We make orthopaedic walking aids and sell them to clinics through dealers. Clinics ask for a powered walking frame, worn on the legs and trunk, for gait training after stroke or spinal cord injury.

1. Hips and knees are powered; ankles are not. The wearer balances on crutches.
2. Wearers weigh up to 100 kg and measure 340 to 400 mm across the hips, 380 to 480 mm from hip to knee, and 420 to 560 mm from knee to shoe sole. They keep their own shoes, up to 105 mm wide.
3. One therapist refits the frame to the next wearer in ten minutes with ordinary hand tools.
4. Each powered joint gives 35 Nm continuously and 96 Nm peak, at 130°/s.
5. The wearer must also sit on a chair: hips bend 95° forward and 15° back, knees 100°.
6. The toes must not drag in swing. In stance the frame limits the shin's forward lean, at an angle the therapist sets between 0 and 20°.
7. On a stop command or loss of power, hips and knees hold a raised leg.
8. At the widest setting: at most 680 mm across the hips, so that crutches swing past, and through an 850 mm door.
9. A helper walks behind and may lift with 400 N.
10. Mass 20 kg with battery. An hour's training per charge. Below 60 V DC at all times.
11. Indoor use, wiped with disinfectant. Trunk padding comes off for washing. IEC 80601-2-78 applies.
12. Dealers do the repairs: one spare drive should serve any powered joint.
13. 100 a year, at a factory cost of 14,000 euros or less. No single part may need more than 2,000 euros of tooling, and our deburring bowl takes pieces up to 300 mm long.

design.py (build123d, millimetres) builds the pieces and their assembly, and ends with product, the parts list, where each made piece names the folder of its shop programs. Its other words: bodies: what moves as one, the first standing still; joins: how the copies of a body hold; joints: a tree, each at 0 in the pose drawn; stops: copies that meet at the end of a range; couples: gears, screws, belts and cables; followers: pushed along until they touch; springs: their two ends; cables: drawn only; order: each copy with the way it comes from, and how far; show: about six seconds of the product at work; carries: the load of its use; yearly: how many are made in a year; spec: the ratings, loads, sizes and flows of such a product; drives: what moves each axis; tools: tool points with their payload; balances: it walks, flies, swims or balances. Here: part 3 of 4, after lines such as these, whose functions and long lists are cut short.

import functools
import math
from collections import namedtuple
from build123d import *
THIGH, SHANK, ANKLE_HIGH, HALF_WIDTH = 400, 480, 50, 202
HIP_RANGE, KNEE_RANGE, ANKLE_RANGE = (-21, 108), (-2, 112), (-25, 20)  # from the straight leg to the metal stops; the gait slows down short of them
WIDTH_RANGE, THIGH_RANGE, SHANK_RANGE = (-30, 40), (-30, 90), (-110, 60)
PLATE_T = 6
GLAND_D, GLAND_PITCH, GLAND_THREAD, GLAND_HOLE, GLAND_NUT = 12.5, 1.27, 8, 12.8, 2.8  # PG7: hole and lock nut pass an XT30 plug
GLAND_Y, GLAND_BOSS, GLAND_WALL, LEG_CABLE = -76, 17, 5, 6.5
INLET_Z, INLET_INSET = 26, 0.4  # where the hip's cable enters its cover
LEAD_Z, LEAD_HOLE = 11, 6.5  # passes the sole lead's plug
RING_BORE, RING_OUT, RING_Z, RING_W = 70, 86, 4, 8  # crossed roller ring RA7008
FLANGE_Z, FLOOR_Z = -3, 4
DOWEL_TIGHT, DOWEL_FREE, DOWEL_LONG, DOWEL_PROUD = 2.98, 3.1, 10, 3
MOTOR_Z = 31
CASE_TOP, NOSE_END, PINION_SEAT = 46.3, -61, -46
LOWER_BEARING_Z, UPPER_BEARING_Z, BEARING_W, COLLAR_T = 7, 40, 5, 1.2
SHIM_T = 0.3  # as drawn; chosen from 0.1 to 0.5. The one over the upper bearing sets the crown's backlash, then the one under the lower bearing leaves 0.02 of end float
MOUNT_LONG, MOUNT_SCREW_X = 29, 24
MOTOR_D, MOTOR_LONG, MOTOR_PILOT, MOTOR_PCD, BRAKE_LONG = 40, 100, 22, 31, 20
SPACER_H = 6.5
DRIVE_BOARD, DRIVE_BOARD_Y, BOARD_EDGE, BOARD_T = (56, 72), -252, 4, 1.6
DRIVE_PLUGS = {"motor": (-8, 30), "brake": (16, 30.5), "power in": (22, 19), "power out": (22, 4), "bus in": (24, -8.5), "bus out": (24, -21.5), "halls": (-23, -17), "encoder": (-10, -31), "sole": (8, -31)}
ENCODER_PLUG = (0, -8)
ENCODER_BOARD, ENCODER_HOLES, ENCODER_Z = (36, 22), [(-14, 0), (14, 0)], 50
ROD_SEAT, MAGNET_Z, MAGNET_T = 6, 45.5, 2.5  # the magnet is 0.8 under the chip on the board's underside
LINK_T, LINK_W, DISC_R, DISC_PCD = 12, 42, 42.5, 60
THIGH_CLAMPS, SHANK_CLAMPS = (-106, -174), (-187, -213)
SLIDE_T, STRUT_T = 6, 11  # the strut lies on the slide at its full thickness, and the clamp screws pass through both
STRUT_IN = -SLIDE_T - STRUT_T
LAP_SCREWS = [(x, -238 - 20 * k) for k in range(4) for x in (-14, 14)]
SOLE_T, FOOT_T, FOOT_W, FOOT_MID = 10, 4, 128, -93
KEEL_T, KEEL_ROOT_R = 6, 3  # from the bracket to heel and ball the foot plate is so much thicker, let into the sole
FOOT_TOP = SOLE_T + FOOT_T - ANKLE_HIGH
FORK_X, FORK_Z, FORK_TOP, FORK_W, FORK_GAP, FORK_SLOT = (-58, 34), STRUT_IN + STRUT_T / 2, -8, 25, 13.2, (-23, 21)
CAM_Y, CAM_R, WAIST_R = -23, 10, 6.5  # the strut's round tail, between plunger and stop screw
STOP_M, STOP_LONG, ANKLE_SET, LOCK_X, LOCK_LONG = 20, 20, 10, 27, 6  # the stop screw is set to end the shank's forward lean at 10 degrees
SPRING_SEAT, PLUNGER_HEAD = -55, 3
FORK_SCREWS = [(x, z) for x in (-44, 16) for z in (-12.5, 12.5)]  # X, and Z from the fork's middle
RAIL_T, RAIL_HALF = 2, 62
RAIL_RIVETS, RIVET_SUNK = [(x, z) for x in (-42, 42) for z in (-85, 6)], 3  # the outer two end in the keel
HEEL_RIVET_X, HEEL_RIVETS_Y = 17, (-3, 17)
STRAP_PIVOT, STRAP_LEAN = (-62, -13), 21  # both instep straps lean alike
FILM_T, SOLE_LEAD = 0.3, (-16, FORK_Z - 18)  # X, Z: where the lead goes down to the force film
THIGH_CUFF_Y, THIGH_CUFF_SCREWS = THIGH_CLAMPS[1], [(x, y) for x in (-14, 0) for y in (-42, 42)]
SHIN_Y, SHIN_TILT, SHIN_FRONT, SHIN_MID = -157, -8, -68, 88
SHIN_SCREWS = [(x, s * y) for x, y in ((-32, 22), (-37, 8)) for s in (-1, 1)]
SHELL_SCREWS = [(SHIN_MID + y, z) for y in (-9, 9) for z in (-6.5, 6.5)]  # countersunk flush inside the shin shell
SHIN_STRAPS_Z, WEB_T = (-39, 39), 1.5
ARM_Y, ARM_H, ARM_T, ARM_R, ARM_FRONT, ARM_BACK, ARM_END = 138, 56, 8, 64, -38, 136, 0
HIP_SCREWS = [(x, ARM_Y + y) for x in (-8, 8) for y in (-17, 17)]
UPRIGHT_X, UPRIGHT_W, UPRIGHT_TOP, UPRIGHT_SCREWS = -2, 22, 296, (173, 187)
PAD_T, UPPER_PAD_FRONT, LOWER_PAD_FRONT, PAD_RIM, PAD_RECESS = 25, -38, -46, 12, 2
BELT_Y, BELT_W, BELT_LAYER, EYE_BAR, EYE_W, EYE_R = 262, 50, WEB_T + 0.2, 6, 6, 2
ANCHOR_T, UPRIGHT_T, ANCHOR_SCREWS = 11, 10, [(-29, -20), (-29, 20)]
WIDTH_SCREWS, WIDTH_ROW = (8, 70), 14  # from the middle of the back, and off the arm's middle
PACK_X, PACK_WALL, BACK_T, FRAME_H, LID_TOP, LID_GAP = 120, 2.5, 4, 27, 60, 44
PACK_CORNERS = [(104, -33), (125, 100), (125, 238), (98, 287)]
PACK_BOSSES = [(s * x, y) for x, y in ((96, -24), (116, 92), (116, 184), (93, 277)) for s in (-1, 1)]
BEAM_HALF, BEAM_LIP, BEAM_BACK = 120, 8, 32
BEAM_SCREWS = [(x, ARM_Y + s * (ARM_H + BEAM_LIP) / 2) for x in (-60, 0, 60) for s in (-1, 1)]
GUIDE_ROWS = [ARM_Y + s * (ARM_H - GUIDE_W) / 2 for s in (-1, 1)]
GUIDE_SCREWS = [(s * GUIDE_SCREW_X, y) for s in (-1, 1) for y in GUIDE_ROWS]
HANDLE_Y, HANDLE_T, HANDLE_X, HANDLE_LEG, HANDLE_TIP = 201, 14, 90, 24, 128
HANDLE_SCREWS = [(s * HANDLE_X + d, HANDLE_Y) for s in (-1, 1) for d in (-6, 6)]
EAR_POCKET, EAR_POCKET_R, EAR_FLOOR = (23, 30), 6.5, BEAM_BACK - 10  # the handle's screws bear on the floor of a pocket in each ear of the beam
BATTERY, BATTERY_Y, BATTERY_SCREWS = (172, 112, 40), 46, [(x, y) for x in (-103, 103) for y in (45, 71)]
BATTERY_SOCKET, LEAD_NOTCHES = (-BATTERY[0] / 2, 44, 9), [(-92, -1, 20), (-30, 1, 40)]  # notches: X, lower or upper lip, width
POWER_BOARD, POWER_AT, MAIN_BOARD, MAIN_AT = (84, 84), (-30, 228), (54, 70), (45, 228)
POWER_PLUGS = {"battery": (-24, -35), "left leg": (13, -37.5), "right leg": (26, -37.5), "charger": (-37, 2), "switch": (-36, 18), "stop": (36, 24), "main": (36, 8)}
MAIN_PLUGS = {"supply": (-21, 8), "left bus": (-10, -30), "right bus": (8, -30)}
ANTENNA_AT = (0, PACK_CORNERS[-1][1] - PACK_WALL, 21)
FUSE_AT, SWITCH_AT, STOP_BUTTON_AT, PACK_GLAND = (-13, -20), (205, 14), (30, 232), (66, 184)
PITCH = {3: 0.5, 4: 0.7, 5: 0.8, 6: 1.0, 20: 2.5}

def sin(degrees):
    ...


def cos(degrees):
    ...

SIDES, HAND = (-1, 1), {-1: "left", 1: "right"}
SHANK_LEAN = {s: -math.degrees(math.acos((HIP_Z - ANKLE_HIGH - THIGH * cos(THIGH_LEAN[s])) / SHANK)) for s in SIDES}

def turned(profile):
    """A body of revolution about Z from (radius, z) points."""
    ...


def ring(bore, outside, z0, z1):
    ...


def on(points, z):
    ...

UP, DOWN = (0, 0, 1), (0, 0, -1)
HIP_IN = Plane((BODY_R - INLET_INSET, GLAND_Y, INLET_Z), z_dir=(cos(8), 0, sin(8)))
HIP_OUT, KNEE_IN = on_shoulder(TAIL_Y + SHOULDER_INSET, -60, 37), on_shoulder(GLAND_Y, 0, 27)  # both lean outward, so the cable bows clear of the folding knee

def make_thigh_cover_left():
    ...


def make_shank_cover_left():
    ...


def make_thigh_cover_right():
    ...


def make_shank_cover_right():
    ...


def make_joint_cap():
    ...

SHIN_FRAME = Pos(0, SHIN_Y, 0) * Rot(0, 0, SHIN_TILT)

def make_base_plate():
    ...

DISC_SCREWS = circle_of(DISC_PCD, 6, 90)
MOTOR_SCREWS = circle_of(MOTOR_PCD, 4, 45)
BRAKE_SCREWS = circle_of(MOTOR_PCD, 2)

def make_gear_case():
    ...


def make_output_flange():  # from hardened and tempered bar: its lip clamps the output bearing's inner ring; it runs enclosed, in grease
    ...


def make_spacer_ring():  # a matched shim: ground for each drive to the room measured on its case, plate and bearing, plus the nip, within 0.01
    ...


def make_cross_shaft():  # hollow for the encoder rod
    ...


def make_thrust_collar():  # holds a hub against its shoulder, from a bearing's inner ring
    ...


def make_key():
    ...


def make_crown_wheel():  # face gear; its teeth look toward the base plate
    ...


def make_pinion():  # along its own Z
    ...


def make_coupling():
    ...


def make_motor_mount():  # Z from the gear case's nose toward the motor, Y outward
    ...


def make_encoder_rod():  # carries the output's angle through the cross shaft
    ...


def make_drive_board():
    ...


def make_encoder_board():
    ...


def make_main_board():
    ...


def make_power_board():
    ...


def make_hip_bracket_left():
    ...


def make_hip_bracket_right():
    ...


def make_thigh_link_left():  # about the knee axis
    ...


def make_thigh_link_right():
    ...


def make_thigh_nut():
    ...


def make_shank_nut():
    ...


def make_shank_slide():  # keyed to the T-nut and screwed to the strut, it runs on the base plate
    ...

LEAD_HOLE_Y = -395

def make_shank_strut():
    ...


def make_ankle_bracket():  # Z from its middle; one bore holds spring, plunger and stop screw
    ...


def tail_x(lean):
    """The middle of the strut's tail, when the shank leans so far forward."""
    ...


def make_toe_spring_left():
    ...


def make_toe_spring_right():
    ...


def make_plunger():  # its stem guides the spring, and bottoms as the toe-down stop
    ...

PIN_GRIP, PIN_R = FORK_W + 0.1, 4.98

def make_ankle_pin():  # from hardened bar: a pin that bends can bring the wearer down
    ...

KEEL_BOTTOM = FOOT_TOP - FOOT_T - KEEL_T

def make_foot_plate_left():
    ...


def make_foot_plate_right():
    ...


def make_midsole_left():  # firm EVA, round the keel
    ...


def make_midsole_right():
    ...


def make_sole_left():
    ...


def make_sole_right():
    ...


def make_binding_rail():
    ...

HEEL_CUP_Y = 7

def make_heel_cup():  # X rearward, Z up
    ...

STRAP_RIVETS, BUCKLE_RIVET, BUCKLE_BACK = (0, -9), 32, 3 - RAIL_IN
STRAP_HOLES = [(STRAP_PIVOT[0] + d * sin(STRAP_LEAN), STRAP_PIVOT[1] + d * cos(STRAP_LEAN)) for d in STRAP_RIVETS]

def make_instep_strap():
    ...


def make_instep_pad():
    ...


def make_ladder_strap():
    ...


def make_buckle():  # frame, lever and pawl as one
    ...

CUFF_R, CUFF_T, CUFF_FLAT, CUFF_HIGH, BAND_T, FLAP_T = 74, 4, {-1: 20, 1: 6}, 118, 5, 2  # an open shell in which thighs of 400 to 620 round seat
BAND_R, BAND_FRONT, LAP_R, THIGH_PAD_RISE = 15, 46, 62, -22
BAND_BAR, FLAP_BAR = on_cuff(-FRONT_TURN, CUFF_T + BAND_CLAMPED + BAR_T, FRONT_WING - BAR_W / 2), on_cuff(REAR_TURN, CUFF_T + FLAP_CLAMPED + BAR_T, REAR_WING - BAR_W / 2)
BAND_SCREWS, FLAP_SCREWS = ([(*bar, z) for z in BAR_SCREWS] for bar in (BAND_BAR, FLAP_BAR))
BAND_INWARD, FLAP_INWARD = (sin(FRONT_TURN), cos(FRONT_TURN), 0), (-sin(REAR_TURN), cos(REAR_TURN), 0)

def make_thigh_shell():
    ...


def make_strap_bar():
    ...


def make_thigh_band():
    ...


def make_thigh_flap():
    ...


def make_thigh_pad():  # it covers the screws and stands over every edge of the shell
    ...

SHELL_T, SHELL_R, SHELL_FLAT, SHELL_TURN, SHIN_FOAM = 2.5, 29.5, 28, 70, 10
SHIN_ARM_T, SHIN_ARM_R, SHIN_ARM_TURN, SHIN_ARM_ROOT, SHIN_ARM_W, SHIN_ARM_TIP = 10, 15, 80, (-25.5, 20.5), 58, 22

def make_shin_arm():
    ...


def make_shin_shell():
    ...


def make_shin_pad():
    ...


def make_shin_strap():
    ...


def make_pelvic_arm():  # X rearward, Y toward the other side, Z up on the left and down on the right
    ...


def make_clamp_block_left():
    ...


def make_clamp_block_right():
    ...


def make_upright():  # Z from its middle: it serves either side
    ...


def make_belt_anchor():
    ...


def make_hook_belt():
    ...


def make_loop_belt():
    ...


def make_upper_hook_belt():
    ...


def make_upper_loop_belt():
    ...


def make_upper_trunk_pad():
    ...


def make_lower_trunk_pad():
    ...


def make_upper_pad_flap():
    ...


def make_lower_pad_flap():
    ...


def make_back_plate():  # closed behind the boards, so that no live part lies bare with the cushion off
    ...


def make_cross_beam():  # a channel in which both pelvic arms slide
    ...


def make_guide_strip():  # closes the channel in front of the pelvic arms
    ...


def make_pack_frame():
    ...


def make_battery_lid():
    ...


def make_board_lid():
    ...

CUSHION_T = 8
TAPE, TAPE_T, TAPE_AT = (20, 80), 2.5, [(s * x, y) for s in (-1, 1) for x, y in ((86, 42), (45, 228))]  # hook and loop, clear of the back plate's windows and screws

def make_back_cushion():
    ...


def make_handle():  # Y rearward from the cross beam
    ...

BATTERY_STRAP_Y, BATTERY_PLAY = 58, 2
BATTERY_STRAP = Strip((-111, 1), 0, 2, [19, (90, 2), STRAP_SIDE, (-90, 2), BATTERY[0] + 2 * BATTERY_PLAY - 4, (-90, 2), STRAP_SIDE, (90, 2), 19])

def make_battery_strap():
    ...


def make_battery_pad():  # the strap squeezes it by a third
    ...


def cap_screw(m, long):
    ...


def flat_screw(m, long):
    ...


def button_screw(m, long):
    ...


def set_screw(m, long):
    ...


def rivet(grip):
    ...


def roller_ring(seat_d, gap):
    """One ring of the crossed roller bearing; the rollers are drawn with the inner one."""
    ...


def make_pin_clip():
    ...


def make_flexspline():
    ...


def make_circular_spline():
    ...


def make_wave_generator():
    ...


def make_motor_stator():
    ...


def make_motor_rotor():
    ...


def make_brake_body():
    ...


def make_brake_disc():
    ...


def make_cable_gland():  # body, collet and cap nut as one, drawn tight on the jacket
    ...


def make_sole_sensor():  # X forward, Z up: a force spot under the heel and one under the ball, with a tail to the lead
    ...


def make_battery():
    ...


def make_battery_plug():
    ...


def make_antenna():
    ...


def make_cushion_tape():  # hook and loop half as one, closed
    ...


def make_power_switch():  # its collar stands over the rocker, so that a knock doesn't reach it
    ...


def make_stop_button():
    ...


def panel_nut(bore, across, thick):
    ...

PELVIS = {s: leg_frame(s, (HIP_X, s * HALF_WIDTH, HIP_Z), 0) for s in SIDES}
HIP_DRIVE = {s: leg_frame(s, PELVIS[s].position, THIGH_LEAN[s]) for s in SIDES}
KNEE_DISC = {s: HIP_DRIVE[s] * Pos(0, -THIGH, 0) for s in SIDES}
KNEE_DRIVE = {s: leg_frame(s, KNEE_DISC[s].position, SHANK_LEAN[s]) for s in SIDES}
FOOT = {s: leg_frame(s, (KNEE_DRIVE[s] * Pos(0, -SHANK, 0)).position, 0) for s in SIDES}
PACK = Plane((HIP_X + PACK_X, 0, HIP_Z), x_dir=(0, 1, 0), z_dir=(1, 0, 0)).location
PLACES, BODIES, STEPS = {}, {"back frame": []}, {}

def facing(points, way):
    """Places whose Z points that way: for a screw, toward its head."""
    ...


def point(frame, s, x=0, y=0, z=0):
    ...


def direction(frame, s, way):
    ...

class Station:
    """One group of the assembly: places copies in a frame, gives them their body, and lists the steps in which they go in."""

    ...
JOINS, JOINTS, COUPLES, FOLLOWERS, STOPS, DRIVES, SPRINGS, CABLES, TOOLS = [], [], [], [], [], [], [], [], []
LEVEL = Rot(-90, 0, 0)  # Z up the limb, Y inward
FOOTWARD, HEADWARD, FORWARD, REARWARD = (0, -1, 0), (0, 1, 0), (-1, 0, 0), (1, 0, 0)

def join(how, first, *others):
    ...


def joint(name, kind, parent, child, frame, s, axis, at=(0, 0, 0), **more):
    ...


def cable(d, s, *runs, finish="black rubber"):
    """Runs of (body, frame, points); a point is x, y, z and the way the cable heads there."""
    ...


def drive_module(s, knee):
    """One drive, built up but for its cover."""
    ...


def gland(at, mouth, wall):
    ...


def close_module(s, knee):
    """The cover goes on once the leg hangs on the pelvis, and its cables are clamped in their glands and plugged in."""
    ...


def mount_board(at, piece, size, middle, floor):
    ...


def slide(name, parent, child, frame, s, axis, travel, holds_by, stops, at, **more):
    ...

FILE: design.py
def foot(s):
    body, frame, group = f"{HAND[s]} foot", FOOT[s], f"{HAND[s]} foot set"
    binding = Pos(0, 0, FOOT_MID) * Rot(0, 90, 0)
    instep = Pos(*STRAP_PIVOT, 0) * Rot(0, 0, -STRAP_LEAN) * binding
    lengthwise = Pos(0, 0, FOOT_MID) * Rot(0, 180, 0)
    up_strap = (sin(STRAP_LEAN), cos(STRAP_LEAN), 0)

    at = Station(f"{HAND[s]} instep", frame, s, body)
    strap = at.put("Instep strap", spots=[instep], own="Z")
    buckle = at.put("Buckle", UP, [instep], own="Z")
    at.screws("Rivet 4", [(instep * Pos(BUCKLE_BACK - 2, BUCKLE_RIVET)).position], UP)
    join("glue", strap, at.put("Instep pad", (-cos(STRAP_LEAN), sin(STRAP_LEAN), 0), [instep], own="Z"))

    at = Station(group, frame, s, body)
    plate = at.put(f"Foot plate {HAND[s]}", spots=[lengthwise], own="Z")
    at.put("Binding rail", HEADWARD, [binding])
    for piece, spots in (("Rivet 9", RAIL_RIVETS[:2]), ("Rivet 6", RAIL_RIVETS[2:])):
        at.screws(piece, [(z, FOOT_TOP + RAIL_T, FOOT_MID - x) for x, z in spots], HEADWARD)
    at.put("Heel cup", REARWARD, [Pos(0, HEEL_CUP_Y, FOOT_MID) * LEVEL], own="Z")
    ladder = at.put("Ladder strap", UP, [instep], own="Z")
    at.screws("Rivet 4", on([*STRAP_HOLES, *[(HEEL_RIVET_X, y) for y in HEEL_RIVETS_Y]], FOOT_MID + RAIL_HALF + RAIL_T), UP)
    at.take(f"{HAND[s]} instep", up_strap, 140)
    join("snap", buckle, ladder)  # a sprung pawl that its lever lifts
    at.screws("Rivet 4", [*on(STRAP_HOLES, FOOT_MID - RAIL_HALF), *[(HEEL_RIVET_X, y, FOOT_MID - RAIL_HALF - RAIL_T) for y in HEEL_RIVETS_Y]], DOWN)
    fork = at.put("Ankle bracket", UP, [Pos(0, 0, FORK_Z)], own="Z")
    at.screws("Foot screw", [(x, KEEL_BOTTOM, FORK_Z + z) for x, z in FORK_SCREWS], FOOTWARD)
    join("press", plate, at.put("Lead bush", FOOTWARD, [Pos(SOLE_LEAD[0], KEEL_BOTTOM, SOLE_LEAD[1]) * LEVEL]))
    film = at.put("Sole sensor", FOOTWARD, [lengthwise * Pos(0, KEEL_BOTTOM - FILM_T / 2) * LEVEL], own="Z")
    midsole, sole = (at.put(f"{layer} {HAND[s]}", FOOTWARD, [lengthwise], own="Z") for layer in ("Midsole", "Sole"))
    join("glue", plate, film, midsole, sole)
    join("glue", midsole, sole)
    TOOLS.append({"on": plate, "at": point(frame, s, 0, FOOT_TOP, FOOT_MID), "payload_kg": 5})
    return fork


def ankle(s, strut, raised):
    """The foot is pinned to the strut, whose tail the sprung plunger presses toward the stop screw."""
    hand, frame, lean, fork = HAND[s], FOOT[s], -SHANK_LEAN[s], foot(s)
    name, body, plunger_body, stop_body = (f"{hand} {part}" for part in ("ankle", "foot", "plunger", "ankle stop"))
    face, tip = tail_x(lean) - CAM_R, tail_x(ANKLE_SET) + CAM_R

    at = Station(f"{hand} foot set", frame, s, body)
    spring = at.screws(f"Toe spring {hand}", [(SPRING_SEAT, CAM_Y, FORK_Z)], REARWARD, plunger_body, 120)
    plunger = at.put("Plunger", REARWARD, facing([(face, CAM_Y, FORK_Z)], FORWARD), plunger_body, travel=120)
    at = Station(f"{hand} strut", frame, s, body)
    at.take(f"{hand} foot set", FOOTWARD, 160)
    at.put("Ankle pin", UP, [Pos(0, 0, FORK_Z + FORK_W / 2)])
    at.put("Pin clip", HEADWARD, [Pos(0, 0, FORK_Z + FORK_W / 2 - PIN_GRIP - 1.05) * Rot(0, 0, 90 * s)], travel=20)
    stop = at.screws("Stop screw", [(tip + STOP_LONG, CAM_Y, FORK_Z)], REARWARD, stop_body)
    lock = at.screws("Lock screw", [(LOCK_X, CAM_Y, FORK_Z + STOP_M / 2 + LOCK_LONG)], UP)

    swing, stroke = [round(a - lean, 3) for a in ANKLE_RANGE], [round(tail_x(a) - tail_x(lean), 3) for a in ANKLE_RANGE]
    turns = [round((tail_x(a) - tail_x(ANKLE_SET)) * 360 / PITCH[STOP_M], 1) for a in (0, ANKLE_RANGE[1])]
    joint(name, "hinge", f"{hand} shank", body, frame, s, DOWN, range=swing, holds_by=[plunger, strut], after={**raised, stop_body: turns[1]})
    joint(stop_body, "screw", body, stop_body, frame, s, REARWARD, (tip, CAM_Y, FORK_Z), pitch=PITCH[STOP_M], range=turns, holds_by=[lock, stop], after={**raised, name: round(-lean, 3)})
    joint(plunger_body, "slide", body, plunger_body, frame, s, REARWARD, (face, CAM_Y, FORK_Z), range=stroke)
    FOLLOWERS.append({"joint": plunger_body, "between": [plunger, strut], "toward": 1})
    STOPS.extend({"joint": name, "at": a, "between": pair} for a, pair in zip(swing, ([strut, plunger], [strut, stop])))
    STOPS.append({"joint": plunger_body, "at": stroke[0], "between": [plunger, fork]})
    SPRINGS.append({"copy": spring, "from": [body, point(frame, s, SPRING_SEAT, CAM_Y, FORK_Z)], "to": [plunger_body, point(frame, s, face - PLUNGER_HEAD, CAM_Y, FORK_Z)]})


def thigh_cuff(s):
    body, frame = f"{HAND[s]} thigh", HIP_DRIVE[s]
    at = Station(f"{body} cuff", frame, s, body)
    cuff = Pos(0, THIGH_CUFF_Y, -LINK_T) * LEVEL
    shell = at.put("Thigh shell", spots=[cuff], own="Z")
    for piece, screw, bar, spots, inward in (("Thigh band", "Band screw", BAND_BAR, BAND_SCREWS, BAND_INWARD), ("Thigh flap", "Flap screw", FLAP_BAR, FLAP_SCREWS, FLAP_INWARD)):
        outward = (-inward[0], 0, inward[1])
        at.put(piece, None, [cuff], own="Z", in_place="wound")
        at.put("Strap bar", outward, [cuff * Plane((*bar, 0), x_dir=UP, z_dir=inward).location])
        at.screws(screw, [(cuff * Pos(p)).position for p in spots], outward)
    at = Station("all", frame, s, body)
    at.take(f"{body} cuff", DOWN, 60)
    at.screws("Button screw", [(x, THIGH_CUFF_Y + y, -LINK_T - CUFF_T) for x, y in THIGH_CUFF_SCREWS], DOWN)
    join("glue", shell, at.put("Thigh pad", None, [cuff * Pos(0, 0, THIGH_PAD_RISE)], own="Z", path=[direction(frame, s, way) for way in ((0, 0, -10), (0, -160, 0), (300, 0, 0))]))


def shin_cuff(s, group):
    at = Station(group, KNEE_DRIVE[s], s, f"{HAND[s]} knee drive")
    shin, behind = SHIN_FRAME * LEVEL, (cos(SHIN_TILT), sin(SHIN_TILT), 0)
    at.put("Shin arm", DOWN, [shin], own="Z")
    at.screws("Shin arm screw", [(SHIN_FRAME * Pos(x, y, -SHIN_ARM_T)).position for x, y in SHIN_SCREWS], DOWN)
    shell = at.put("Shin shell", REARWARD, [shin], own="Z", travel=140)
    at.screws("Shell screw", [(shin * Pos(SHIN_FRONT + SHELL_T, y, z)).position for y, z in SHELL_SCREWS], behind)
    join("glue", shell, at.put("Shin pad", REARWARD, [shin], own="Z", travel=140), *at.put("Shin strap", None, [shin * Pos(0, 0, z) for z in SHIN_STRAPS_Z], own="Z", in_place="wound"))


def leg(s):
    hand, group = HAND[s], f"{HAND[s]} leg"
    hip_plate, thigh_nut = drive_module(s, False)
    knee_plate, shank_nut = drive_module(s, True)
    raised = {f"{hand} hip": 60, f"{hand} knee": 50}  # lengths are set, and the ankle swings fully, with the foot off the floor

    at = Station(f"{hand} strut", KNEE_DRIVE[s], s, f"{hand} shank")
    strut = at.put("Shank strut")
    runner = at.put("Shank slide", UP)
    at.screws("Lap screw", on(LAP_SCREWS, STRUT_IN), DOWN)
    join("press", strut, at.screws("Ankle bush", [(0, -SHANK, -SLIDE_T)], UP), at.screws("Ankle bush", [(0, -SHANK, STRUT_IN)], DOWN))
    ankle(s, strut, raised)

    at = Station(group, KNEE_DRIVE[s], s, f"{hand} shank")
    at.take(f"{hand} knee module", None)
    at.take(f"{hand} strut", DOWN)
    at.screws("Shank clamp screw", [(0, y, STRUT_IN) for y in SHANK_CLAMPS], DOWN)
    shin_cuff(s, group)
    at = Station(group, KNEE_DISC[s], s, f"{hand} thigh")
    link = at.put(f"Thigh link {hand}", DOWN)
    at.screws("Disc screw", on(DISC_SCREWS, 5.5 - LINK_T), DOWN)
    at = Station(group, HIP_DRIVE[s], s, f"{hand} thigh")
    at.take(f"{hand} hip module", UP)
    at.screws("Clamp screw", [(0, y, -LINK_T) for y in THIGH_CLAMPS], DOWN)
    at = Station(group, PELVIS[s], s, f"{hand} pelvis")
    at.put(f"Hip bracket {hand}", DOWN)
    at.screws("Disc screw", on(DISC_SCREWS, 5.5 - LINK_T), DOWN)

    slide(f"{hand} thigh length", f"{hand} hip drive", f"{hand} thigh", HIP_DRIVE[s], s, FOOTWARD, THIGH_RANGE, [link, hip_plate], [[thigh_nut, hip_plate]] * 2, (0, -150, 0), after=raised)
    slide(f"{hand} shank length", f"{hand} knee drive", f"{hand} shank", KNEE_DRIVE[s], s, FOOTWARD, SHANK_RANGE, [runner, knee_plate], [[shank_nut, knee_plate]] * 2, (0, -200, 0), after=raised)
    leg_wiring(s)

def pelvis():
    at = Station("all", PACK, -1, "back frame")
    plate = at.put("Back plate")
    at.put("Guide strip", UP, [Pos(0, y, BACK_T) for y in GUIDE_ROWS])
    at.screws("Flat screw", on(GUIDE_SCREWS, 0), DOWN)
    beam = at.put("Cross beam", UP)
    at.screws("Flat screw", on(BEAM_SCREWS, 0), DOWN)
    frame = at.put("Pack frame", UP)
    side = PACK_CORNERS[1][0]
    join("snap", at.put("Power switch", (-1, 0, 0), [Plane((-side, *SWITCH_AT), x_dir=(0, 1, 0), z_dir=(-1, 0, 0)).location]), frame)
    at.screws("Charge socket", [(side, *SWITCH_AT)], (1, 0, 0))
    at.screws("Socket nut", [(side - PACK_WALL, *SWITCH_AT)], (-1, 0, 0), travel=13)
    join("glue", frame, at.put("Antenna", UP, [Pos(ANTENNA_AT)]))
    cells = Station("battery set", PACK, -1, "back frame")
    battery = cells.put("Battery", spots=[Pos(0, BATTERY_Y, BACK_T)])
    join("press", battery, cells.put("Battery plug", (-1, 0, 0), [Pos(0, BATTERY_Y, BACK_T)]))  # its sprung contacts hold it, and a hand pulls it
    at.take("battery set", UP)
    pad = at.put("Battery pad", UP, [Pos(0, BATTERY_STRAP_Y, BACK_T) * Rot(90, 0, 0)])
    join("glue", pad, at.put("Battery strap", UP, [Pos(0, BATTERY_STRAP_Y, BACK_T) * Rot(90, 0, 0)]))
    at.screws("Strap screw", on(BATTERY_SCREWS, BACK_T + BATTERY_STRAP.t), UP)
    mount_board(at, "Power board", POWER_BOARD, POWER_AT, BACK_T)
    mount_board(at, "Main board", MAIN_BOARD, MAIN_AT, BACK_T)

    for s in SIDES:
        body = f"{HAND[s]} pelvis"
        arm = Station("all", PELVIS[s], s, body).put("Pelvic arm", UP, [Pos(0, ARM_Y, 0) * LEVEL], own="Z", travel=150)
        spots = [(s * x, ARM_Y - s * WIDTH_ROW) for x in WIDTH_SCREWS]
        at.screws("Width washer", on(spots, BEAM_BACK), UP, body)
        screws = at.screws("Width screw", on(spots, BEAM_BACK + 1.6), UP, body)
        slide(f"{HAND[s]} hip width", "back frame", body, PELVIS[s], s, UP, WIDTH_RANGE, [arm, beam], [[screw, beam] for screw in screws], (ARM_BACK, ARM_Y, -120))

    for s in SIDES:
        leg(s)
        hip = Station("all", PELVIS[s], s, f"{HAND[s]} pelvis")
        inner = -LINK_T - ARM_T
        hip.take(f"{HAND[s]} leg", UP, 250)
        hip.put(f"Clamp block {HAND[s]}", UP)
        hip.screws("Hip screw", on(HIP_SCREWS, inner), DOWN)
        hip.put("Upright", DOWN, [Pos(0, 0, inner + UPRIGHT_T / 2)], own="Z")
        hip.screws("Upright screw", [(UPRIGHT_X, y, inner) for y in UPRIGHT_SCREWS], DOWN)
        hip.put("Belt anchor", UP, [Pos(0, ARM_Y, -LINK_T)], own="Y")
        hip.screws("Anchor screw", [(x, ARM_Y + y, ANCHOR_T - 6.5 - LINK_T) for x, y in ANCHOR_SCREWS], UP)
        for knee in (False, True):
            close_module(s, knee)
        thigh_cuff(s)

    for piece, bosses in (("Battery lid", PACK_BOSSES[:4]), ("Board lid", PACK_BOSSES[4:])):
        cover = Station(piece.lower(), PACK, -1, "back frame")
        lid = cover.put(piece)
        join("press", lid, *cover.screws("Insert", on(bosses, FRAME_H), DOWN))  # knurled and set hot
    cover.screws("Stop button", [(*STOP_BUTTON_AT, LID_TOP)], UP)
    cover.screws("Stop button nut", [(*STOP_BUTTON_AT, LID_TOP - PACK_WALL)], DOWN)
    for s in SIDES:
        gland(cover, Plane((s * PACK_GLAND[0], PACK_GLAND[1], LID_TOP)), PACK_WALL)
    at.take("battery lid", UP)
    at.take("board lid", UP)
    at.screws("Pack screw", on(PACK_BOSSES, 0), DOWN)
    at.put("Handle", UP, [Pos(0, HANDLE_Y, BEAM_BACK) * Rot(90, 0, 0)])
    at.screws("Handle screw", on(HANDLE_SCREWS, EAR_FLOOR), DOWN)

    tapes = at.put("Cushion tape", DOWN, [Pos(x, y, -TAPE_T) for x, y in TAPE_AT])
    join("glue", plate, *tapes)  # the hook halves stay on the plate, the loop halves on the cushion, which pulls off for washing
    join("glue", at.put("Back cushion", DOWN, [Pos(0, 0, -CUSHION_T)]), *tapes)
    for s, kinds in zip(SIDES, (("Upper hook belt", "Hook belt"), ("Upper loop belt", "Loop belt"))):
        for kind, y in zip(kinds, (BELT_Y, ARM_Y)):
            Station("all", PELVIS[s], s, f"{HAND[s]} pelvis").put(kind, None, [Pos(0, y, 0) * LEVEL], own="Z", in_place="threaded")
    pads = []
    for panel, front in (("Lower", LOWER_PAD_FRONT), ("Upper", UPPER_PAD_FRONT)):  # they hang on the belts by their sleeves, and are not fixed to them
        back = Pos(0, 0, front + PAD_T - PACK_X) * Rot(0, 180, 0)
        pads.append(at.put(f"{panel} trunk pad", None, [back], "left pelvis", path=[[40, 0, 0], [0, 0, 260]]))
        join("glue", pads[-1], at.put(f"{panel} pad flap", DOWN, [back * Pos(0, 0, PAD_T - PAD_RECESS)], "left pelvis"))
    join("glue", *pads)


def drive_plug(s, name):
    """Where a lead comes down onto the drive board, which is the same on both legs."""
    x, y = DRIVE_PLUGS[name]
    return -s * x, DRIVE_BOARD_Y + y, PLATE_T + SPACER_H + BOARD_T, 0, 0, -1


def pack_plug(middle, at):
    return middle[0] + at[0], middle[1] + at[1], BACK_T + SPACER_H + BOARD_T, 0, 0, -1


def leaving(plug):
    return *plug[:3], 0, 0, 1


def along(plane, far, way=1):
    return *plane.offset(far).origin, *(plane.z_dir * way)


def side_by_side(d, s, body, frame, points, apart, finishes=("red plastic", "black plastic")):
    """The cores of one lead."""
    for k, finish in enumerate(finishes):
        shift = Vector(apart) * ((len(finishes) - 1) / 2 - k)
        cable(d, s, (body, frame, [(*(Vector(p[:3]) + shift), *p[3:]) for p in points]), finish=finish)


def module_wiring(s, knee, body, frame):
    motor_end, h = NOSE_END - MOUNT_LONG - MOTOR_LONG, -s
    mouth, z = (KNEE_IN, 33) if knee else (HIP_IN, INLET_Z)
    inlet = [along(mouth, 2, -1), along(mouth, -6, -1)]
    side_by_side(2.3, s, body, frame, [*inlet, (25, -90, z, 0, -1, 0), (25, -200, 30, 0, -1, 0), drive_plug(s, "power in")], (1.7, 1.7, 0))
    cable(2.5, s, (body, frame, [*inlet, (26, -87, z - 3, 0, -1, 0), (33, -225, 24, 0, -1, 0.1), drive_plug(s, "bus in")]), finish="grey plastic")
    side_by_side(2, s, body, frame, [(-h * 20, motor_end + 30, MOTOR_Z, -h, -1, 0), (-h * 25, motor_end - 12, 30, 0, -1, 0), drive_plug(s, "motor")], (0.6, 1.4, 1.4), ["black plastic"] * 3)
    cable(2, s, (body, frame, [(-h * 20, motor_end + 8, MOTOR_Z + 1, -h, -1, 1), (-h * 25, motor_end - 40, 36, 0, -1, 0), drive_plug(s, "halls")]), finish="grey plastic")
    cable(1.5, s, (body, frame, [(0, ENCODER_PLUG[1] - 2, ENCODER_Z - 1.5, 0, -1, 0), (0, -24, 48.5, 0, -1, 0), (-h * 14, -50, 47, -h, -1, 0), (-h * 24, -90, 43, 0, -1, 0),
                                 (-h * 22, -195, 38, 0, -1, 0), (-h * 20, -240, 35, 0, -1, -0.2), drive_plug(s, "encoder")]), finish="grey plastic")
    cable(2, s, (body, frame, [(h * 13, motor_end - BRAKE_LONG, MOTOR_Z - 4, 0, -1, 0), drive_plug(s, "brake")]), finish="red plastic")
    if not knee:
        outlet = [along(HIP_OUT, -GLAND_THREAD), along(HIP_OUT, 2)]
        side_by_side(2.3, s, body, frame, [leaving(drive_plug(s, "power out")), (h * 14, -256, 37, -h, -1, 0), (9, -270, 35, 0.4, -1, -0.3), *outlet], (1.7, 1.7, 0))
        cable(2.5, s, (body, frame, [leaving(drive_plug(s, "bus out")), (h * 23, -262, 31, -h * 0.3, 1, 0.2), (h * 11, -253, 31, -h, 0, -0.2), (3, -266, 27, 0.2, -1, -0.2), *outlet]), finish="grey plastic")


def leg_wiring(s):
    hand, x = HAND[s], PACK_GLAND[0]
    thigh, shank = (f"{hand} hip drive", HIP_DRIVE[s]), (f"{hand} knee drive", KNEE_DRIVE[s])
    # Between their glands the hip's cable has 575, of which the widest pelvis takes 540 when seated, and the knee's 295, of which the longest thigh takes 277
    cable(LEG_CABLE, s, ("back frame", PACK, [(-x, PACK_GLAND[1], LID_TOP + 2, 0, 0, 1), (-x, PACK_GLAND[1], LID_TOP + 16, 0, 0, 1), (-106, 188, 116, -1, 0.2, 0), (-146, 190, 52, -0.3, -0.2, -1)]),
          (f"{hand} pelvis", PELVIS[s], [(104, 158, -8, -1, -0.6, 0.5), (43, 96, 6, -0.2, -1, 0)]),
          (*thigh, [(72, 0, -24, 0.5, -1, -0.1), (96, -56, 0, 0, -0.6, 1), along(HIP_IN, 16, -1), along(HIP_IN, 2, -1)]))
    cable(LEG_CABLE, s, (*thigh, [along(HIP_OUT, 2), along(HIP_OUT, 16)]),
          (*shank, [(38, 45, 106, -0.2, -0.7, 1), (66, -17, 119, 1, -1, 0.1), (107, -60, 64, -0.6, -0.5, -1), along(KNEE_IN, 16, -1), along(KNEE_IN, 2, -1)]))
    plug = leaving(drive_plug(s, "sole"))
    loop = [(plug[0], -268, 27, 0, 1, 0), (plug[0], -252, 35, 0, 0, 1), (plug[0], -268, 43, 0, -1, 0)]  # pays out for the longest shank
    cable(2, s, (*shank, [plug, *loop, (plug[0] / 2, -294, 22, 0, -0.3, -1), (0, -305, LEAD_Z, 0, -1, 0), (0, -312, LEAD_Z, 0, -1, 0)]),
          (f"{hand} shank", KNEE_DRIVE[s], [(0, LEAD_HOLE_Y + 9, -SLIDE_T + 2, 0, -1, 0), (0, LEAD_HOLE_Y, FORK_Z, 0, -0.1, -1), (0, LEAD_HOLE_Y - 10, STRUT_IN - 4, 0, -1, 0)]),
          (f"{hand} foot", FOOT[s], [(SOLE_LEAD[0], y, SOLE_LEAD[1], 0, -1, 0) for y in (15, KEEL_BOTTOM)]), finish="grey plastic")


def pack_wiring():
    def run(d, finish, *points):
        cable(d, -1, ("back frame", PACK, points), finish=finish)

    def pair(d, apart, *points):
        side_by_side(d, -1, "back frame", PACK, points, apart)

    def power(name):
        return pack_plug(POWER_AT, POWER_PLUGS[name])

    side = PACK_CORNERS[1][0]
    lower, upper = (x for x, _, _ in LEAD_NOTCHES)
    pair(4, (7, 0, 0), (lower, BATTERY_Y + BATTERY_SOCKET[1] + 7.8, 11.5, 0, 1, -0.2), (lower, 118, 8, 0, 1, 0), (upper, 157, 7.5, 0, 1, 0), (upper, 168, 7.5, 0, 1, 0), (upper + 6, 181, 20, 0.2, 0.2, 1),
         (upper - 10, 186, 44, -1, 0.3, 0), power("battery"))
    pair(1.5, (0, 2.5, 0), (-side + 17.1, *SWITCH_AT, 1, 3, 0), (-92, 236, 24, 1, 0.6, 0.2), power("switch"))
    pair(2, (0, 4, 0), (side - 13, *SWITCH_AT, -1, 3, 0), (96, 226, 28, -1, 0, 0.6), (30, 208, 42, -1, 0, 0), (-40, 220, 42, -1, 0.3, 0), power("charger"))
    pair(1.5, (0, 2.5, 0), (*STOP_BUTTON_AT, LID_TOP - 24, -0.5, 0.5, -1), power("stop"))
    run(2, "grey plastic", leaving(power("main")), (15, MAIN_AT[1] + MAIN_PLUGS["supply"][1], 24, 1, 0, 0), pack_plug(MAIN_AT, MAIN_PLUGS["supply"]))
    run(1.2, "black plastic", (MAIN_AT[0] + 8, MAIN_AT[1] + 25, 15, 0, 1, 0.5), (20, ANTENNA_AT[1] - 0.8, ANTENNA_AT[2], -1, 0, 0))
    for s in SIDES:
        out = [(s * PACK_GLAND[0], PACK_GLAND[1], z, 0, 0, 1) for z in (LID_TOP - GLAND_THREAD, LID_TOP + 2)]
        run(4, "black rubber", leaving(power(f"{HAND[s]} leg")), *out)
        run(2, "grey plastic", leaving(pack_plug(MAIN_AT, MAIN_PLUGS[f"{HAND[s]} bus"])), *out)


pelvis()
pack_wiring()


def copies(name, piece):
    return [piece.moved(place) for place in PLACES[name]]


if __name__ == "__main__":
    assembly = Compound(children=[
        *copies("Thigh cover left", make_thigh_cover_left()),  # Thigh cover left
        *copies("Thigh cover right", make_thigh_cover_right()),  # Thigh cover right
        *copies("Shank cover left", make_shank_cover_left()),  # Shank cover left
        *copies("Shank cover right", make_shank_cover_right()),  # Shank cover right
        *copies("Joint cap", make_joint_cap()),  # Joint cap
        *copies("Base plate", make_base_plate()),  # Base plate
        *copies("Gear case", make_gear_case()),  # Gear case
        *copies("Output flange", make_output_flange()),  # Output flange
        *copies("Spacer ring", make_spacer_ring()),  # Spacer ring
        *copies("Cross shaft", make_cross_shaft()),  # Cross shaft
        *copies("Crown wheel", make_crown_wheel()),  # Crown wheel
        *copies("Pinion", make_pinion()),  # Pinion
        *copies("Coupling", make_coupling()),  # Coupling
        *copies("Thrust collar", make_thrust_collar()),  # Thrust collar
        *copies("Motor mount", make_motor_mount()),  # Motor mount
        *copies("Encoder rod", make_encoder_rod()),  # Encoder rod
        *copies("Drive board", make_drive_board()),  # Drive board
        *copies("Encoder board", make_encoder_board()),  # Encoder board
        *copies("Main board", make_main_board()),  # Main board
        *copies("Power board", make_power_board()),  # Power board
        *copies("Hip bracket left", make_hip_bracket_left()),  # Hip bracket left
        *copies("Hip bracket right", make_hip_bracket_right()),  # Hip bracket right
        *copies("Thigh link left", make_thigh_link_left()),  # Thigh link left
        *copies("Thigh link right", make_thigh_link_right()),  # Thigh link right
        *copies("Thigh nut", make_thigh_nut()),  # Thigh nut
        *copies("Shank nut", make_shank_nut()),  # Shank nut
        *copies("Shank slide", make_shank_slide()),  # Shank slide
        *copies("Shank strut", make_shank_strut()),  # Shank strut
        *copies("Ankle bracket", make_ankle_bracket()),  # Ankle bracket
        *copies("Plunger", make_plunger()),  # Plunger
        *copies("Ankle pin", make_ankle_pin()),  # Ankle pin
        *copies("Toe spring left", make_toe_spring_left()),  # Toe spring left
        *copies("Toe spring right", make_toe_spring_right()),  # Toe spring right
        *copies("Foot plate left", make_foot_plate_left()),  # Foot plate left
        *copies("Foot plate right", make_foot_plate_right()),  # Foot plate right
        *copies("Midsole left", make_midsole_left()),  # Midsole left
        *copies("Midsole right", make_midsole_right()),  # Midsole right
        *copies("Sole left", make_sole_left()),  # Sole left
        *copies("Sole right", make_sole_right()),  # Sole right
        *copies("Binding rail", make_binding_rail()),  # Binding rail
        *copies("Heel cup", make_heel_cup()),  # Heel cup
        *copies("Instep strap", make_instep_strap()),  # Instep strap
        *copies("Instep pad", make_instep_pad()),  # Instep pad
        *copies("Ladder strap", make_ladder_strap()),  # Ladder strap
        *copies("Thigh shell", make_thigh_shell()),  # Thigh shell
        *copies("Thigh band", make_thigh_band()),  # Thigh band
        *copies("Thigh flap", make_thigh_flap()),  # Thigh flap
        *copies("Strap bar", make_strap_bar()),  # Strap bar
        *copies("Thigh pad", make_thigh_pad()),  # Thigh pad
        *copies("Shin arm", make_shin_arm()),  # Shin arm
        *copies("Shin shell", make_shin_shell()),  # Shin shell
        *copies("Shin pad", make_shin_pad()),  # Shin pad
        *copies("Shin strap", make_shin_strap()),  # Shin strap
        *copies("Pelvic arm", make_pelvic_arm()),  # Pelvic arm
        *copies("Clamp block left", make_clamp_block_left()),  # Clamp block left
        *copies("Clamp block right", make_clamp_block_right()),  # Clamp block right
        *copies("Upright", make_upright()),  # Upright
        *copies("Belt anchor", make_belt_anchor()),  # Belt anchor
        *copies("Hook belt", make_hook_belt()),  # Hook belt
        *copies("Loop belt", make_loop_belt()),  # Loop belt
        *copies("Upper hook belt", make_upper_hook_belt()),  # Upper hook belt
        *copies("Upper loop belt", make_upper_loop_belt()),  # Upper loop belt
        *copies("Upper trunk pad", make_upper_trunk_pad()),  # Upper trunk pad
        *copies("Lower trunk pad", make_lower_trunk_pad()),  # Lower trunk pad
        *copies("Upper pad flap", make_upper_pad_flap()),  # Upper pad flap
        *copies("Lower pad flap", make_lower_pad_flap()),  # Lower pad flap
        *copies("Back plate", make_back_plate()),  # Back plate
        *copies("Cross beam", make_cross_beam()),  # Cross beam
        *copies("Guide strip", make_guide_strip()),  # Guide strip
        *copies("Pack frame", make_pack_frame()),  # Pack frame
        *copies("Battery lid", make_battery_lid()),  # Battery lid
        *copies("Board lid", make_board_lid()),  # Board lid
        *copies("Battery pad", make_battery_pad()),  # Battery pad
        *copies("Back cushion", make_back_cushion()),  # Back cushion
        *copies("Handle", make_handle()),  # Handle
        *copies("Battery strap", make_battery_strap()),  # Battery strap
        *copies("Flexspline screw", cap_screw(4, 8)),  # Flexspline screw
        *copies("Spline screw", cap_screw(3, 8)),  # Spline screw
        *copies("Case screw", cap_screw(4, 10)),  # Case screw
        *copies("Disc screw", cap_screw(5, 10)),  # Disc screw
        *copies("Motor screw", cap_screw(3, 10)),  # Motor screw
        *copies("Mount screw", cap_screw(4, 16)),  # Mount screw
        *copies("Brake screw", cap_screw(3, 25)),  # Brake screw
        *copies("Set screw", set_screw(4, 5)),  # Set screw
        *copies("Encoder screw", button_screw(3, 6)),  # Encoder screw
        *copies("Board screw", cap_screw(3, 12)),  # Board screw
        *copies("Cover screw", flat_screw(3, 10)),  # Cover screw
        *copies("Clamp screw", flat_screw(6, 20)),  # Clamp screw
        *copies("Shank clamp screw", flat_screw(6, 25)),  # Shank clamp screw
        *copies("Lap screw", flat_screw(4, 16)),  # Lap screw
        *copies("Foot screw", flat_screw(5, 16)),  # Foot screw
        *copies("Shell screw", flat_screw(3, 12)),  # Shell screw
        *copies("Band screw", button_screw(4, 10)),  # Band screw
        *copies("Flap screw", button_screw(4, 8)),  # Flap screw
        *copies("Flat screw", flat_screw(4, 12)),  # Flat screw
        *copies("Button screw", button_screw(5, 10)),  # Button screw
        *copies("Dowel", turned([(0, 0), (1.2, 0), (1.5, 0.3), (1.5, DOWEL_LONG - 0.3), (1.2, DOWEL_LONG), (0, DOWEL_LONG)])),  # Dowel
        *copies("Stop screw", set_screw(STOP_M, STOP_LONG)),  # Stop screw
        *copies("Lock screw", set_screw(5, LOCK_LONG)),  # Lock screw
        *copies("Shin arm screw", button_screw(5, 16)),  # Shin arm screw
        *copies("Hip screw", flat_screw(6, 30)),  # Hip screw
        *copies("Upright screw", flat_screw(5, 20)),  # Upright screw
        *copies("Anchor screw", cap_screw(5, 12)),  # Anchor screw
        *copies("Width screw", cap_screw(6, 18)),  # Width screw
        *copies("Handle screw", cap_screw(5, 20)),  # Handle screw
        *copies("Pack screw", flat_screw(3, 35)),  # Pack screw
        *copies("Strap screw", button_screw(4, 6)),  # Strap screw
        *copies("Width washer", ring(6.4, 12, 0, 1.6)),  # Width washer
        *copies("Shim", ring(13, 15.9, 0, SHIM_T)),  # Shim
        *copies("Insert", ring(3, 4, -4, 0)),  # Insert
        *copies("Rivet 4", rivet(4)),  # Rivet 4
        *copies("Rivet 6", rivet(6)),  # Rivet 6
        *copies("Rivet 9", rivet(9)),  # Rivet 9
        *copies("Pin clip", make_pin_clip()),  # Pin clip
        *copies("Shaft bearing inner", ring(8, 10.6, 0, BEARING_W)),  # Shaft bearing inner
        *copies("Shaft bearing outer", ring(11, 16, 0, BEARING_W)),  # Shaft bearing outer
        *copies("Pinion bearing inner", ring(8, 11.5, 0, 6)),  # Pinion bearing inner
        *copies("Pinion bearing outer", ring(11.9, 19, 0, 6)),  # Pinion bearing outer
        *copies("Crossed roller inner", roller_ring(RING_BORE, -0.02)),  # Crossed roller inner
        *copies("Crossed roller outer", roller_ring(RING_OUT, 0.02)),  # Crossed roller outer
        *copies("Flexspline", make_flexspline()),  # Flexspline
        *copies("Circular spline", make_circular_spline()),  # Circular spline
        *copies("Wave generator", make_wave_generator()),  # Wave generator
        *copies("Motor stator", make_motor_stator()),  # Motor stator
        *copies("Motor rotor", make_motor_rotor()),  # Motor rotor
        *copies("Brake body", make_brake_body()),  # Brake body
        *copies("Brake disc", make_brake_disc()),  # Brake disc
        *copies("Key", make_key()),  # Key
        *copies("Encoder magnet", ring(0, 6, 0, MAGNET_T)),  # Encoder magnet
        *copies("Board spacer", ring(3.2, 6, 0, SPACER_H)),  # Board spacer
        *copies("Ankle bush", turned([(5, -5), (6.02, -5), (6.02, 0), (9, 0), (9, 1), (5, 1)])),  # Ankle bush
        *copies("Cable gland", make_cable_gland()),  # Cable gland
        *copies("Gland nut", panel_nut(GLAND_D, 15, GLAND_NUT)),  # Gland nut
        *copies("Lead bush", ring(2, LEAD_HOLE + 0.1, 0, KEEL_T + FOOT_T)),  # Lead bush
        *copies("Sole sensor", make_sole_sensor()),  # Sole sensor
        *copies("Buckle", make_buckle()),  # Buckle
        *copies("Battery", make_battery()),  # Battery
        *copies("Battery plug", make_battery_plug()),  # Battery plug
        *copies("Antenna", make_antenna()),  # Antenna
        *copies("Cushion tape", make_cushion_tape()),  # Cushion tape
        *copies("Power switch", make_power_switch()),  # Power switch
        *copies("Charge socket", turned([(0, -13), (3.25, -13), (3.25, -8), (4, -8), (4, 0), (5, 0), (5, 2), (2.85, 2), (2.85, -7), (0, -7)])),  # Charge socket
        *copies("Socket nut", panel_nut(8, 13, 4)),  # Socket nut
        *copies("Stop button", make_stop_button()),  # Stop button
        *copies("Stop button nut", panel_nut(16, 20, 3)),  # Stop button nut
    ])

RED, SILVER, CLOTH, BLACKENED = "#8e1a10 paint", "aluminium", "black fabric", "blackened steel"
MOTOR = "brushless motor 40 mm, 48 V 200 W, 0.23 N m at 8400 rpm, with Hall sensors and incremental encoder"
BRAKE = "spring-applied brake 40 mm, 48 V 5 W, 0.25 N m, with release screw"  # 83 N m at the joint, under the reducer's peak
WAVE_SET = "strain wave reducer, flat component set size 25, 80:1, 44 N m rated, 96 N m peak"
ROLLER_RING = "crossed roller bearing RA7008 UU, 70 x 86 x 8, sealed"


def tapped_in(points, m, z0, z1):
    return [{"male": False, "d": m, "pitch": PITCH[m], "from": [x, y, z0], "to": [x, y, z1]} for x, y in points]


product = {
    "name": "Lower limb rehabilitation exoskeleton",
    "yearly": 100,
    "pieces": {
        "Thigh cover left": {"folder": "thigh_cover_left", "material": "PA12", "finish": RED},
        "Thigh cover right": {"folder": "thigh_cover_right", "material": "PA12", "finish": RED},
        "Shank cover left": {"folder": "shank_cover_left", "material": "PA12", "finish": RED},
        "Shank cover right": {"folder": "shank_cover_right", "material": "PA12", "finish": RED},
        "Joint cap": {"folder": "joint_cap", "material": "PA12", "finish": "#cf1a0c paint"},
        "Base plate": {"folder": "base_plate", "material": "aluminium 7075-T6", "finish": SILVER},
        "Gear case": {"folder": "gear_case", "material": "aluminium 7075-T6", "finish": SILVER},
        "Output flange": {"folder": "output_flange", "material": "alloy steel 42CrMo4", "finish": "steel", "threads": tapped_in([(0, 0)], 3, 6, FLANGE_Z)},
        "Spacer ring": {"folder": "spacer_ring", "material": "steel C45", "finish": "steel"},
        "Cross shaft": {"folder": "cross_shaft", "material": "alloy steel 42CrMo4", "finish": "steel"},
        "Crown wheel": {"folder": "crown_wheel", "material": "case-hardening steel 16MnCr5", "finish": "steel"},
        "Pinion": {"folder": "pinion", "material": "case-hardening steel 16MnCr5", "finish": "steel"},
        "Coupling": {"folder": "coupling", "material": "stainless steel 303", "finish": "stainless steel"},
        "Thrust collar": {"folder": "thrust_collar", "material": "stainless steel 303", "finish": "stainless steel"},
        "Motor mount": {"folder": "motor_mount", "material": "aluminium 6061-T6", "finish": SILVER},
        "Encoder rod": {"folder": "encoder_rod", "material": "brass C360", "finish": "brass", "threads": [{"male": True, "d": 3, "pitch": 0.5, "from": [0, 0, 4.9], "to": [0, 0, 1]}]},
        "Drive board": {"folder": "drive_board", "material": "FR4", "finish": "green plastic"},
        "Encoder board": {"folder": "encoder_board", "material": "FR4", "finish": "green plastic"},
        "Main board": {"folder": "main_board", "material": "FR4", "finish": "green plastic"},
        "Power board": {"folder": "power_board", "material": "FR4", "finish": "green plastic"},
        "Hip bracket left": {"folder": "hip_bracket_left", "material": "aluminium 7075-T6", "finish": SILVER},
        "Hip bracket right": {"folder": "hip_bracket_right", "material": "aluminium 7075-T6", "finish": SILVER},
        "Thigh link left": {"folder": "thigh_link_left", "material": "aluminium 7075-T6", "finish": SILVER},
        "Thigh link right": {"folder": "thigh_link_right", "material": "aluminium 7075-T6", "finish": SILVER},
        "Thigh nut": {"folder": "thigh_nut", "material": "aluminium 7075-T6", "finish": SILVER},
        "Shank nut": {"folder": "shank_nut", "material": "aluminium 7075-T6", "finish": SILVER},
        "Shank slide": {"folder": "shank_slide", "material": "aluminium 7075-T6", "finish": SILVER},
        "Shank strut": {"folder": "shank_strut", "material": "aluminium 7075-T6", "finish": SILVER},
        "Ankle bracket": {"folder": "ankle_bracket", "material": "aluminium 7075-T6", "finish": SILVER},
        "Plunger": {"folder": "plunger", "material": "stainless steel 303", "finish": "stainless steel"},
        "Ankle pin": {"folder": "ankle_pin", "material": "stainless steel 17-4PH", "finish": "stainless steel"},
        "Toe spring left": {"folder": "toe_spring_left", "material": "spring steel", "finish": "steel"},
        "Toe spring right": {"folder": "toe_spring_right", "material": "spring steel", "finish": "steel"},
        "Foot plate left": {"folder": "foot_plate_left", "material": "aluminium 7075-T6", "finish": SILVER},
        "Foot plate right": {"folder": "foot_plate_right", "material": "aluminium 7075-T6", "finish": SILVER},
        "Midsole left": {"folder": "midsole_left", "material": "foam", "finish": "black rubber"},
        "Midsole right": {"folder": "midsole_right", "material": "foam", "finish": "black rubber"},
        "Sole left": {"folder": "sole_left", "material": "rubber", "finish": "black rubber"},
        "Sole right": {"folder": "sole_right", "material": "rubber", "finish": "black rubber"},
        "Binding rail": {"folder": "binding_rail", "material": "aluminium 5052-H32", "finish": SILVER},
        "Heel cup": {"folder": "heel_cup", "material": "aluminium 5052-H32", "finish": SILVER},
        "Instep strap": {"folder": "instep_strap", "material": "fabric", "finish": "white fabric"},
        "Instep pad": {"folder": "instep_pad", "material": "foam", "finish": CLOTH},
        "Ladder strap": {"folder": "ladder_strap", "material": "PP", "finish": "white plastic"},
        "Thigh shell": {"folder": "thigh_shell", "material": "aluminium 6061-T6", "finish": "black paint"},
        "Thigh band": {"folder": "thigh_band", "material": "fabric", "finish": CLOTH},
        "Thigh flap": {"folder": "thigh_flap", "material": "fabric", "finish": CLOTH},
        "Strap bar": {"folder": "strap_bar", "material": "aluminium 6061-T6", "finish": "black paint"},
        "Thigh pad": {"folder": "thigh_pad", "material": "foam", "finish": CLOTH},
        "Shin arm": {"folder": "shin_arm", "material": "aluminium 5052-H32", "finish": SILVER},
        "Shin shell": {"folder": "shin_shell", "material": "aluminium 5052-H32", "finish": SILVER},
        "Shin pad": {"folder": "shin_pad", "material": "foam", "finish": CLOTH},
        "Shin strap": {"folder": "shin_strap", "material": "fabric", "finish": CLOTH},
        "Pelvic arm": {"folder": "pelvic_arm", "material": "aluminium 7075-T6", "finish": SILVER},
        "Clamp block left": {"folder": "clamp_block_left", "material": "aluminium 6061-T6", "finish": SILVER},
        "Clamp block right": {"folder": "clamp_block_right", "material": "aluminium 6061-T6", "finish": SILVER},
        "Upright": {"folder": "upright", "material": "aluminium 6061-T6", "finish": SILVER},
        "Belt anchor": {"folder": "belt_anchor", "material": "aluminium 6061-T6", "finish": SILVER},
        "Hook belt": {"folder": "hook_belt", "material": "fabric", "finish": CLOTH},
        "Loop belt": {"folder": "loop_belt", "material": "fabric", "finish": CLOTH},
        "Upper hook belt": {"folder": "upper_hook_belt", "material": "fabric", "finish": CLOTH},
        "Upper loop belt": {"folder": "upper_loop_belt", "material": "fabric", "finish": CLOTH},
        "Upper trunk pad": {"folder": "upper_trunk_pad", "material": "foam", "finish": "#26282a fabric"},
        "Lower trunk pad": {"folder": "lower_trunk_pad", "material": "foam", "finish": "#26282a fabric"},
        "Upper pad flap": {"folder": "upper_pad_flap", "material": "fabric", "finish": "#26282a fabric"},
        "Lower pad flap": {"folder": "lower_pad_flap", "material": "fabric", "finish": "#26282a fabric"},
        "Back plate": {"folder": "back_plate", "material": "aluminium 6061-T6", "finish": SILVER},
        "Cross beam": {"folder": "cross_beam", "material": "aluminium 7075-T6", "finish": SILVER},
        "Guide strip": {"folder": "guide_strip", "material": "acetal (POM)", "finish": "white plastic"},
        "Pack frame": {"folder": "pack_frame", "material": "PA12", "finish": "#dfe3e3 paint"},
        "Battery lid": {"folder": "battery_lid", "material": "PA12", "finish": "#7c1422 paint"},
        "Board lid": {"folder": "board_lid", "material": "PA12", "finish": "#7c1422 paint"},
        "Battery pad": {"folder": "battery_pad", "material": "foam", "finish": "black rubber"},
        "Back cushion": {"folder": "back_cushion", "material": "foam", "finish": CLOTH},
        "Handle": {"folder": "handle", "material": "aluminium 6061-T6", "finish": "#3a1416 paint"},
        "Battery strap": {"folder": "battery_strap", "material": "aluminium 5052-H32", "finish": "aluminium"},
        "Flexspline screw": {"bought": "ISO4762 M4x8", "finish": BLACKENED},
        "Spline screw": {"bought": "ISO4762 M3x8", "finish": BLACKENED},
        "Case screw": {"bought": "ISO4762 M4x10", "finish": BLACKENED},
        "Disc screw": {"bought": "ISO4762 M5x10", "finish": BLACKENED},
        "Motor screw": {"bought": "ISO4762 M3x10", "finish": BLACKENED},
        "Mount screw": {"bought": "ISO4762 M4x16", "finish": BLACKENED},
        "Brake screw": {"bought": "ISO4762 M3x25", "finish": BLACKENED},
        "Set screw": {"bought": "ISO4026 M4x5", "finish": BLACKENED},
        "Encoder screw": {"bought": "ISO7380 M3x6", "finish": BLACKENED},
        "Board screw": {"bought": "ISO4762 M3x12", "finish": BLACKENED},
        "Cover screw": {"bought": "ISO10642 M3x10", "finish": BLACKENED},
        "Clamp screw": {"bought": "ISO10642 M6x20", "finish": BLACKENED},
        "Shank clamp screw": {"bought": "ISO10642 M6x25", "finish": BLACKENED},
        "Lap screw": {"bought": "ISO10642 M4x16", "finish": BLACKENED},
        "Foot screw": {"bought": "ISO10642 M5x16", "finish": BLACKENED},
        "Shell screw": {"bought": "ISO10642 M3x12"},
        "Band screw": {"bought": "ISO7380 M4x10", "finish": BLACKENED},
        "Flap screw": {"bought": "ISO7380 M4x8", "finish": BLACKENED},
        "Flat screw": {"bought": "ISO10642 M4x12", "finish": BLACKENED},
        "Button screw": {"bought": "ISO7380 M5x10", "finish": BLACKENED},
        "Dowel": {"bought": "ISO2338 3x10"},
        "Stop screw": {"bought": "ISO4026 M20x20", "finish": BLACKENED},
        "Lock screw": {"bought": "ISO4026 M5x6", "finish": BLACKENED},
        "Shin arm screw": {"bought": "ISO7380 M5x16", "finish": BLACKENED},
        "Hip screw": {"bought": "ISO10642 M6x30", "finish": BLACKENED},
        "Upright screw": {"bought": "ISO10642 M5x20", "finish": BLACKENED},
        "Anchor screw": {"bought": "ISO4762 M5x12", "finish": BLACKENED},
        "Width screw": {"bought": "ISO4762 M6x18", "finish": BLACKENED},
        "Handle screw": {"bought": "ISO4762 M5x20", "finish": BLACKENED},
        "Pack screw": {"bought": "ISO10642 M3x35", "finish": BLACKENED},
        "Strap screw": {"bought": "ISO7380 M4x6", "finish": BLACKENED},
        "Width washer": {"bought": "ISO7089 M6"},
        "Shim": {"bought": "shim washer 13 x 16, from a set of 0.1 to 0.5 in steps of 0.02", "material": "steel", "finish": "steel", "grams": 0.2},
        "Insert": {"bought": "INSERT M3x4"},
        "Rivet 4": {"bought": "RIVET 4x4"},
        "Rivet 6": {"bought": "RIVET 4x6"},
        "Rivet 9": {"bought": "RIVET 4x9"},
        "Pin clip": {"bought": "DIN6799 8"},
        "Shaft bearing inner": {"bought": "BEARING 688"},
        "Shaft bearing outer": {"bought": "BEARING 688"},
        "Pinion bearing inner": {"bought": "BEARING 698"},
        "Pinion bearing outer": {"bought": "BEARING 698"},
        "Crossed roller inner": {"bought": ROLLER_RING, "material": "steel", "finish": "steel", "grams": 50},
        "Crossed roller outer": {"bought": ROLLER_RING, "material": "steel", "finish": "steel", "grams": 55},
        "Flexspline": {"bought": WAVE_SET, "material": "steel", "finish": "steel", "grams": 35},
        "Circular spline": {"bought": WAVE_SET, "material": "steel", "finish": "steel", "grams": 120},
        "Wave generator": {"bought": WAVE_SET, "material": "steel", "finish": "steel", "grams": 85},
        "Motor stator": {"bought": MOTOR, "material": "steel", "finish": "black paint", "grams": 440,
                         "threads": tapped_in(MOTOR_SCREWS, 3, 0, 6) + tapped_in(BRAKE_SCREWS, 3, MOTOR_LONG, MOTOR_LONG - 6)},
        "Motor rotor": {"bought": MOTOR, "material": "steel", "finish": "steel", "grams": 150},
        "Brake body": {"bought": BRAKE, "material": "steel", "finish": "zinc steel", "grams": 115},
        "Brake disc": {"bought": BRAKE, "material": "steel", "finish": "steel", "grams": 12},
        "Key": {"bought": "parallel key DIN 6885 A 3x3x6", "material": "steel", "finish": "steel", "grams": 0.4},
        "Encoder magnet": {"bought": "diametric disc magnet 6 x 2.5", "material": "steel", "finish": "chrome", "grams": 0.5},
        "Board spacer": {"bought": "nylon spacer 3.2 x 6 x 6.5", "material": "PA6", "finish": "white plastic", "grams": 0.2},
        "Ankle bush": {"bought": "flanged plain bush 10 x 12 x 6, wrapped bronze", "material": "phosphor bronze", "finish": "bronze", "grams": 3},
        "Cable gland": {"bought": "cable gland PG7 with clamping collet, for 3 to 6.5 mm cable", "material": "PA6", "finish": "black plastic", "grams": 3,
                        "threads": [{"male": True, "d": GLAND_D, "pitch": GLAND_PITCH, "from": [0, 0, 0], "to": [0, 0, -GLAND_THREAD]}]},
        "Gland nut": {"bought": "lock nut PG7", "material": "brass", "finish": "brass", "grams": 1.9,
                      "threads": [{"male": False, "d": GLAND_D, "pitch": GLAND_PITCH, "from": [0, 0, 0], "to": [0, 0, GLAND_NUT]}]},
        "Lead bush": {"bought": "slit rubber cable bush 2 x 6.6 x 10", "material": "rubber", "finish": "black rubber", "grams": 0.4},
        "Sole sensor": {"bought": "insole force sensor film, two zones of 18 mm, 3.3 V", "material": "PET", "finish": "black plastic", "grams": 0.8},
        "Buckle": {"bought": "ratchet buckle for 18 mm ladder strap", "material": "aluminium", "finish": "aluminium", "grams": 22},

        "Battery": {"bought": "lithium-ion battery pack 13S2P 46.8 V 6 Ah, 40 A, with protection board, fuse and thermistor", "material": "ABS", "finish": "blue plastic", "grams": 1480},
        "Battery plug": {"bought": "XT60 plug, right-angled, 30 A, 60 A peak", "material": "PA6", "finish": "yellow plastic", "grams": 5},
        "Antenna": {"bought": "self-adhesive 2.4 GHz film antenna with U.FL lead", "material": "PET", "finish": "black plastic", "grams": 1},
        "Cushion tape": {"bought": "self-adhesive hook and loop tape, pair, 20 x 80", "material": "fabric", "finish": CLOTH, "grams": 1.5},
        "Power switch": {"bought": "snap-in rocker switch 21 x 15 with guard collar, 60 V DC 3 A", "material": "PA6", "finish": "black plastic", "grams": 5},
        "Charge socket": {"bought": "JACK 5.5x2.1"},
        "Socket nut": {"bought": "ISO4035 M8x1"},
        "Stop button": {"bought": "emergency stop button 16 mm, latching, 1 NC, 60 V 1 A", "material": "PC", "finish": "red plastic", "grams": 20,
                        "threads": [{"male": True, "d": 16, "pitch": 1, "from": [0, 0, 0], "to": [0, 0, -12]}]},
        "Stop button nut": {"bought": "panel nut M16 x 1", "material": "brass", "finish": "brass", "grams": 3,
                            "threads": [{"male": False, "d": 16, "pitch": 1, "from": [0, 0, 0], "to": [0, 0, 3]}]},
    },
    "bodies": BODIES,
    "joins": JOINS,  # screws into metal and the encoder rods take thread locker, but for those of the six slides and the ankle stops
    "joints": sorted(JOINTS, key=lambda j: ["frame", "pelvis", "hip drive", "thigh", "knee drive", "shank", "foot"].index(j["on"].split(" ", 1)[1])),
    "stops": STOPS,
    "couples": COUPLES,
    "followers": FOLLOWERS,
    "drives": DRIVES,
    "tools": TOOLS,
    "springs": SPRINGS,
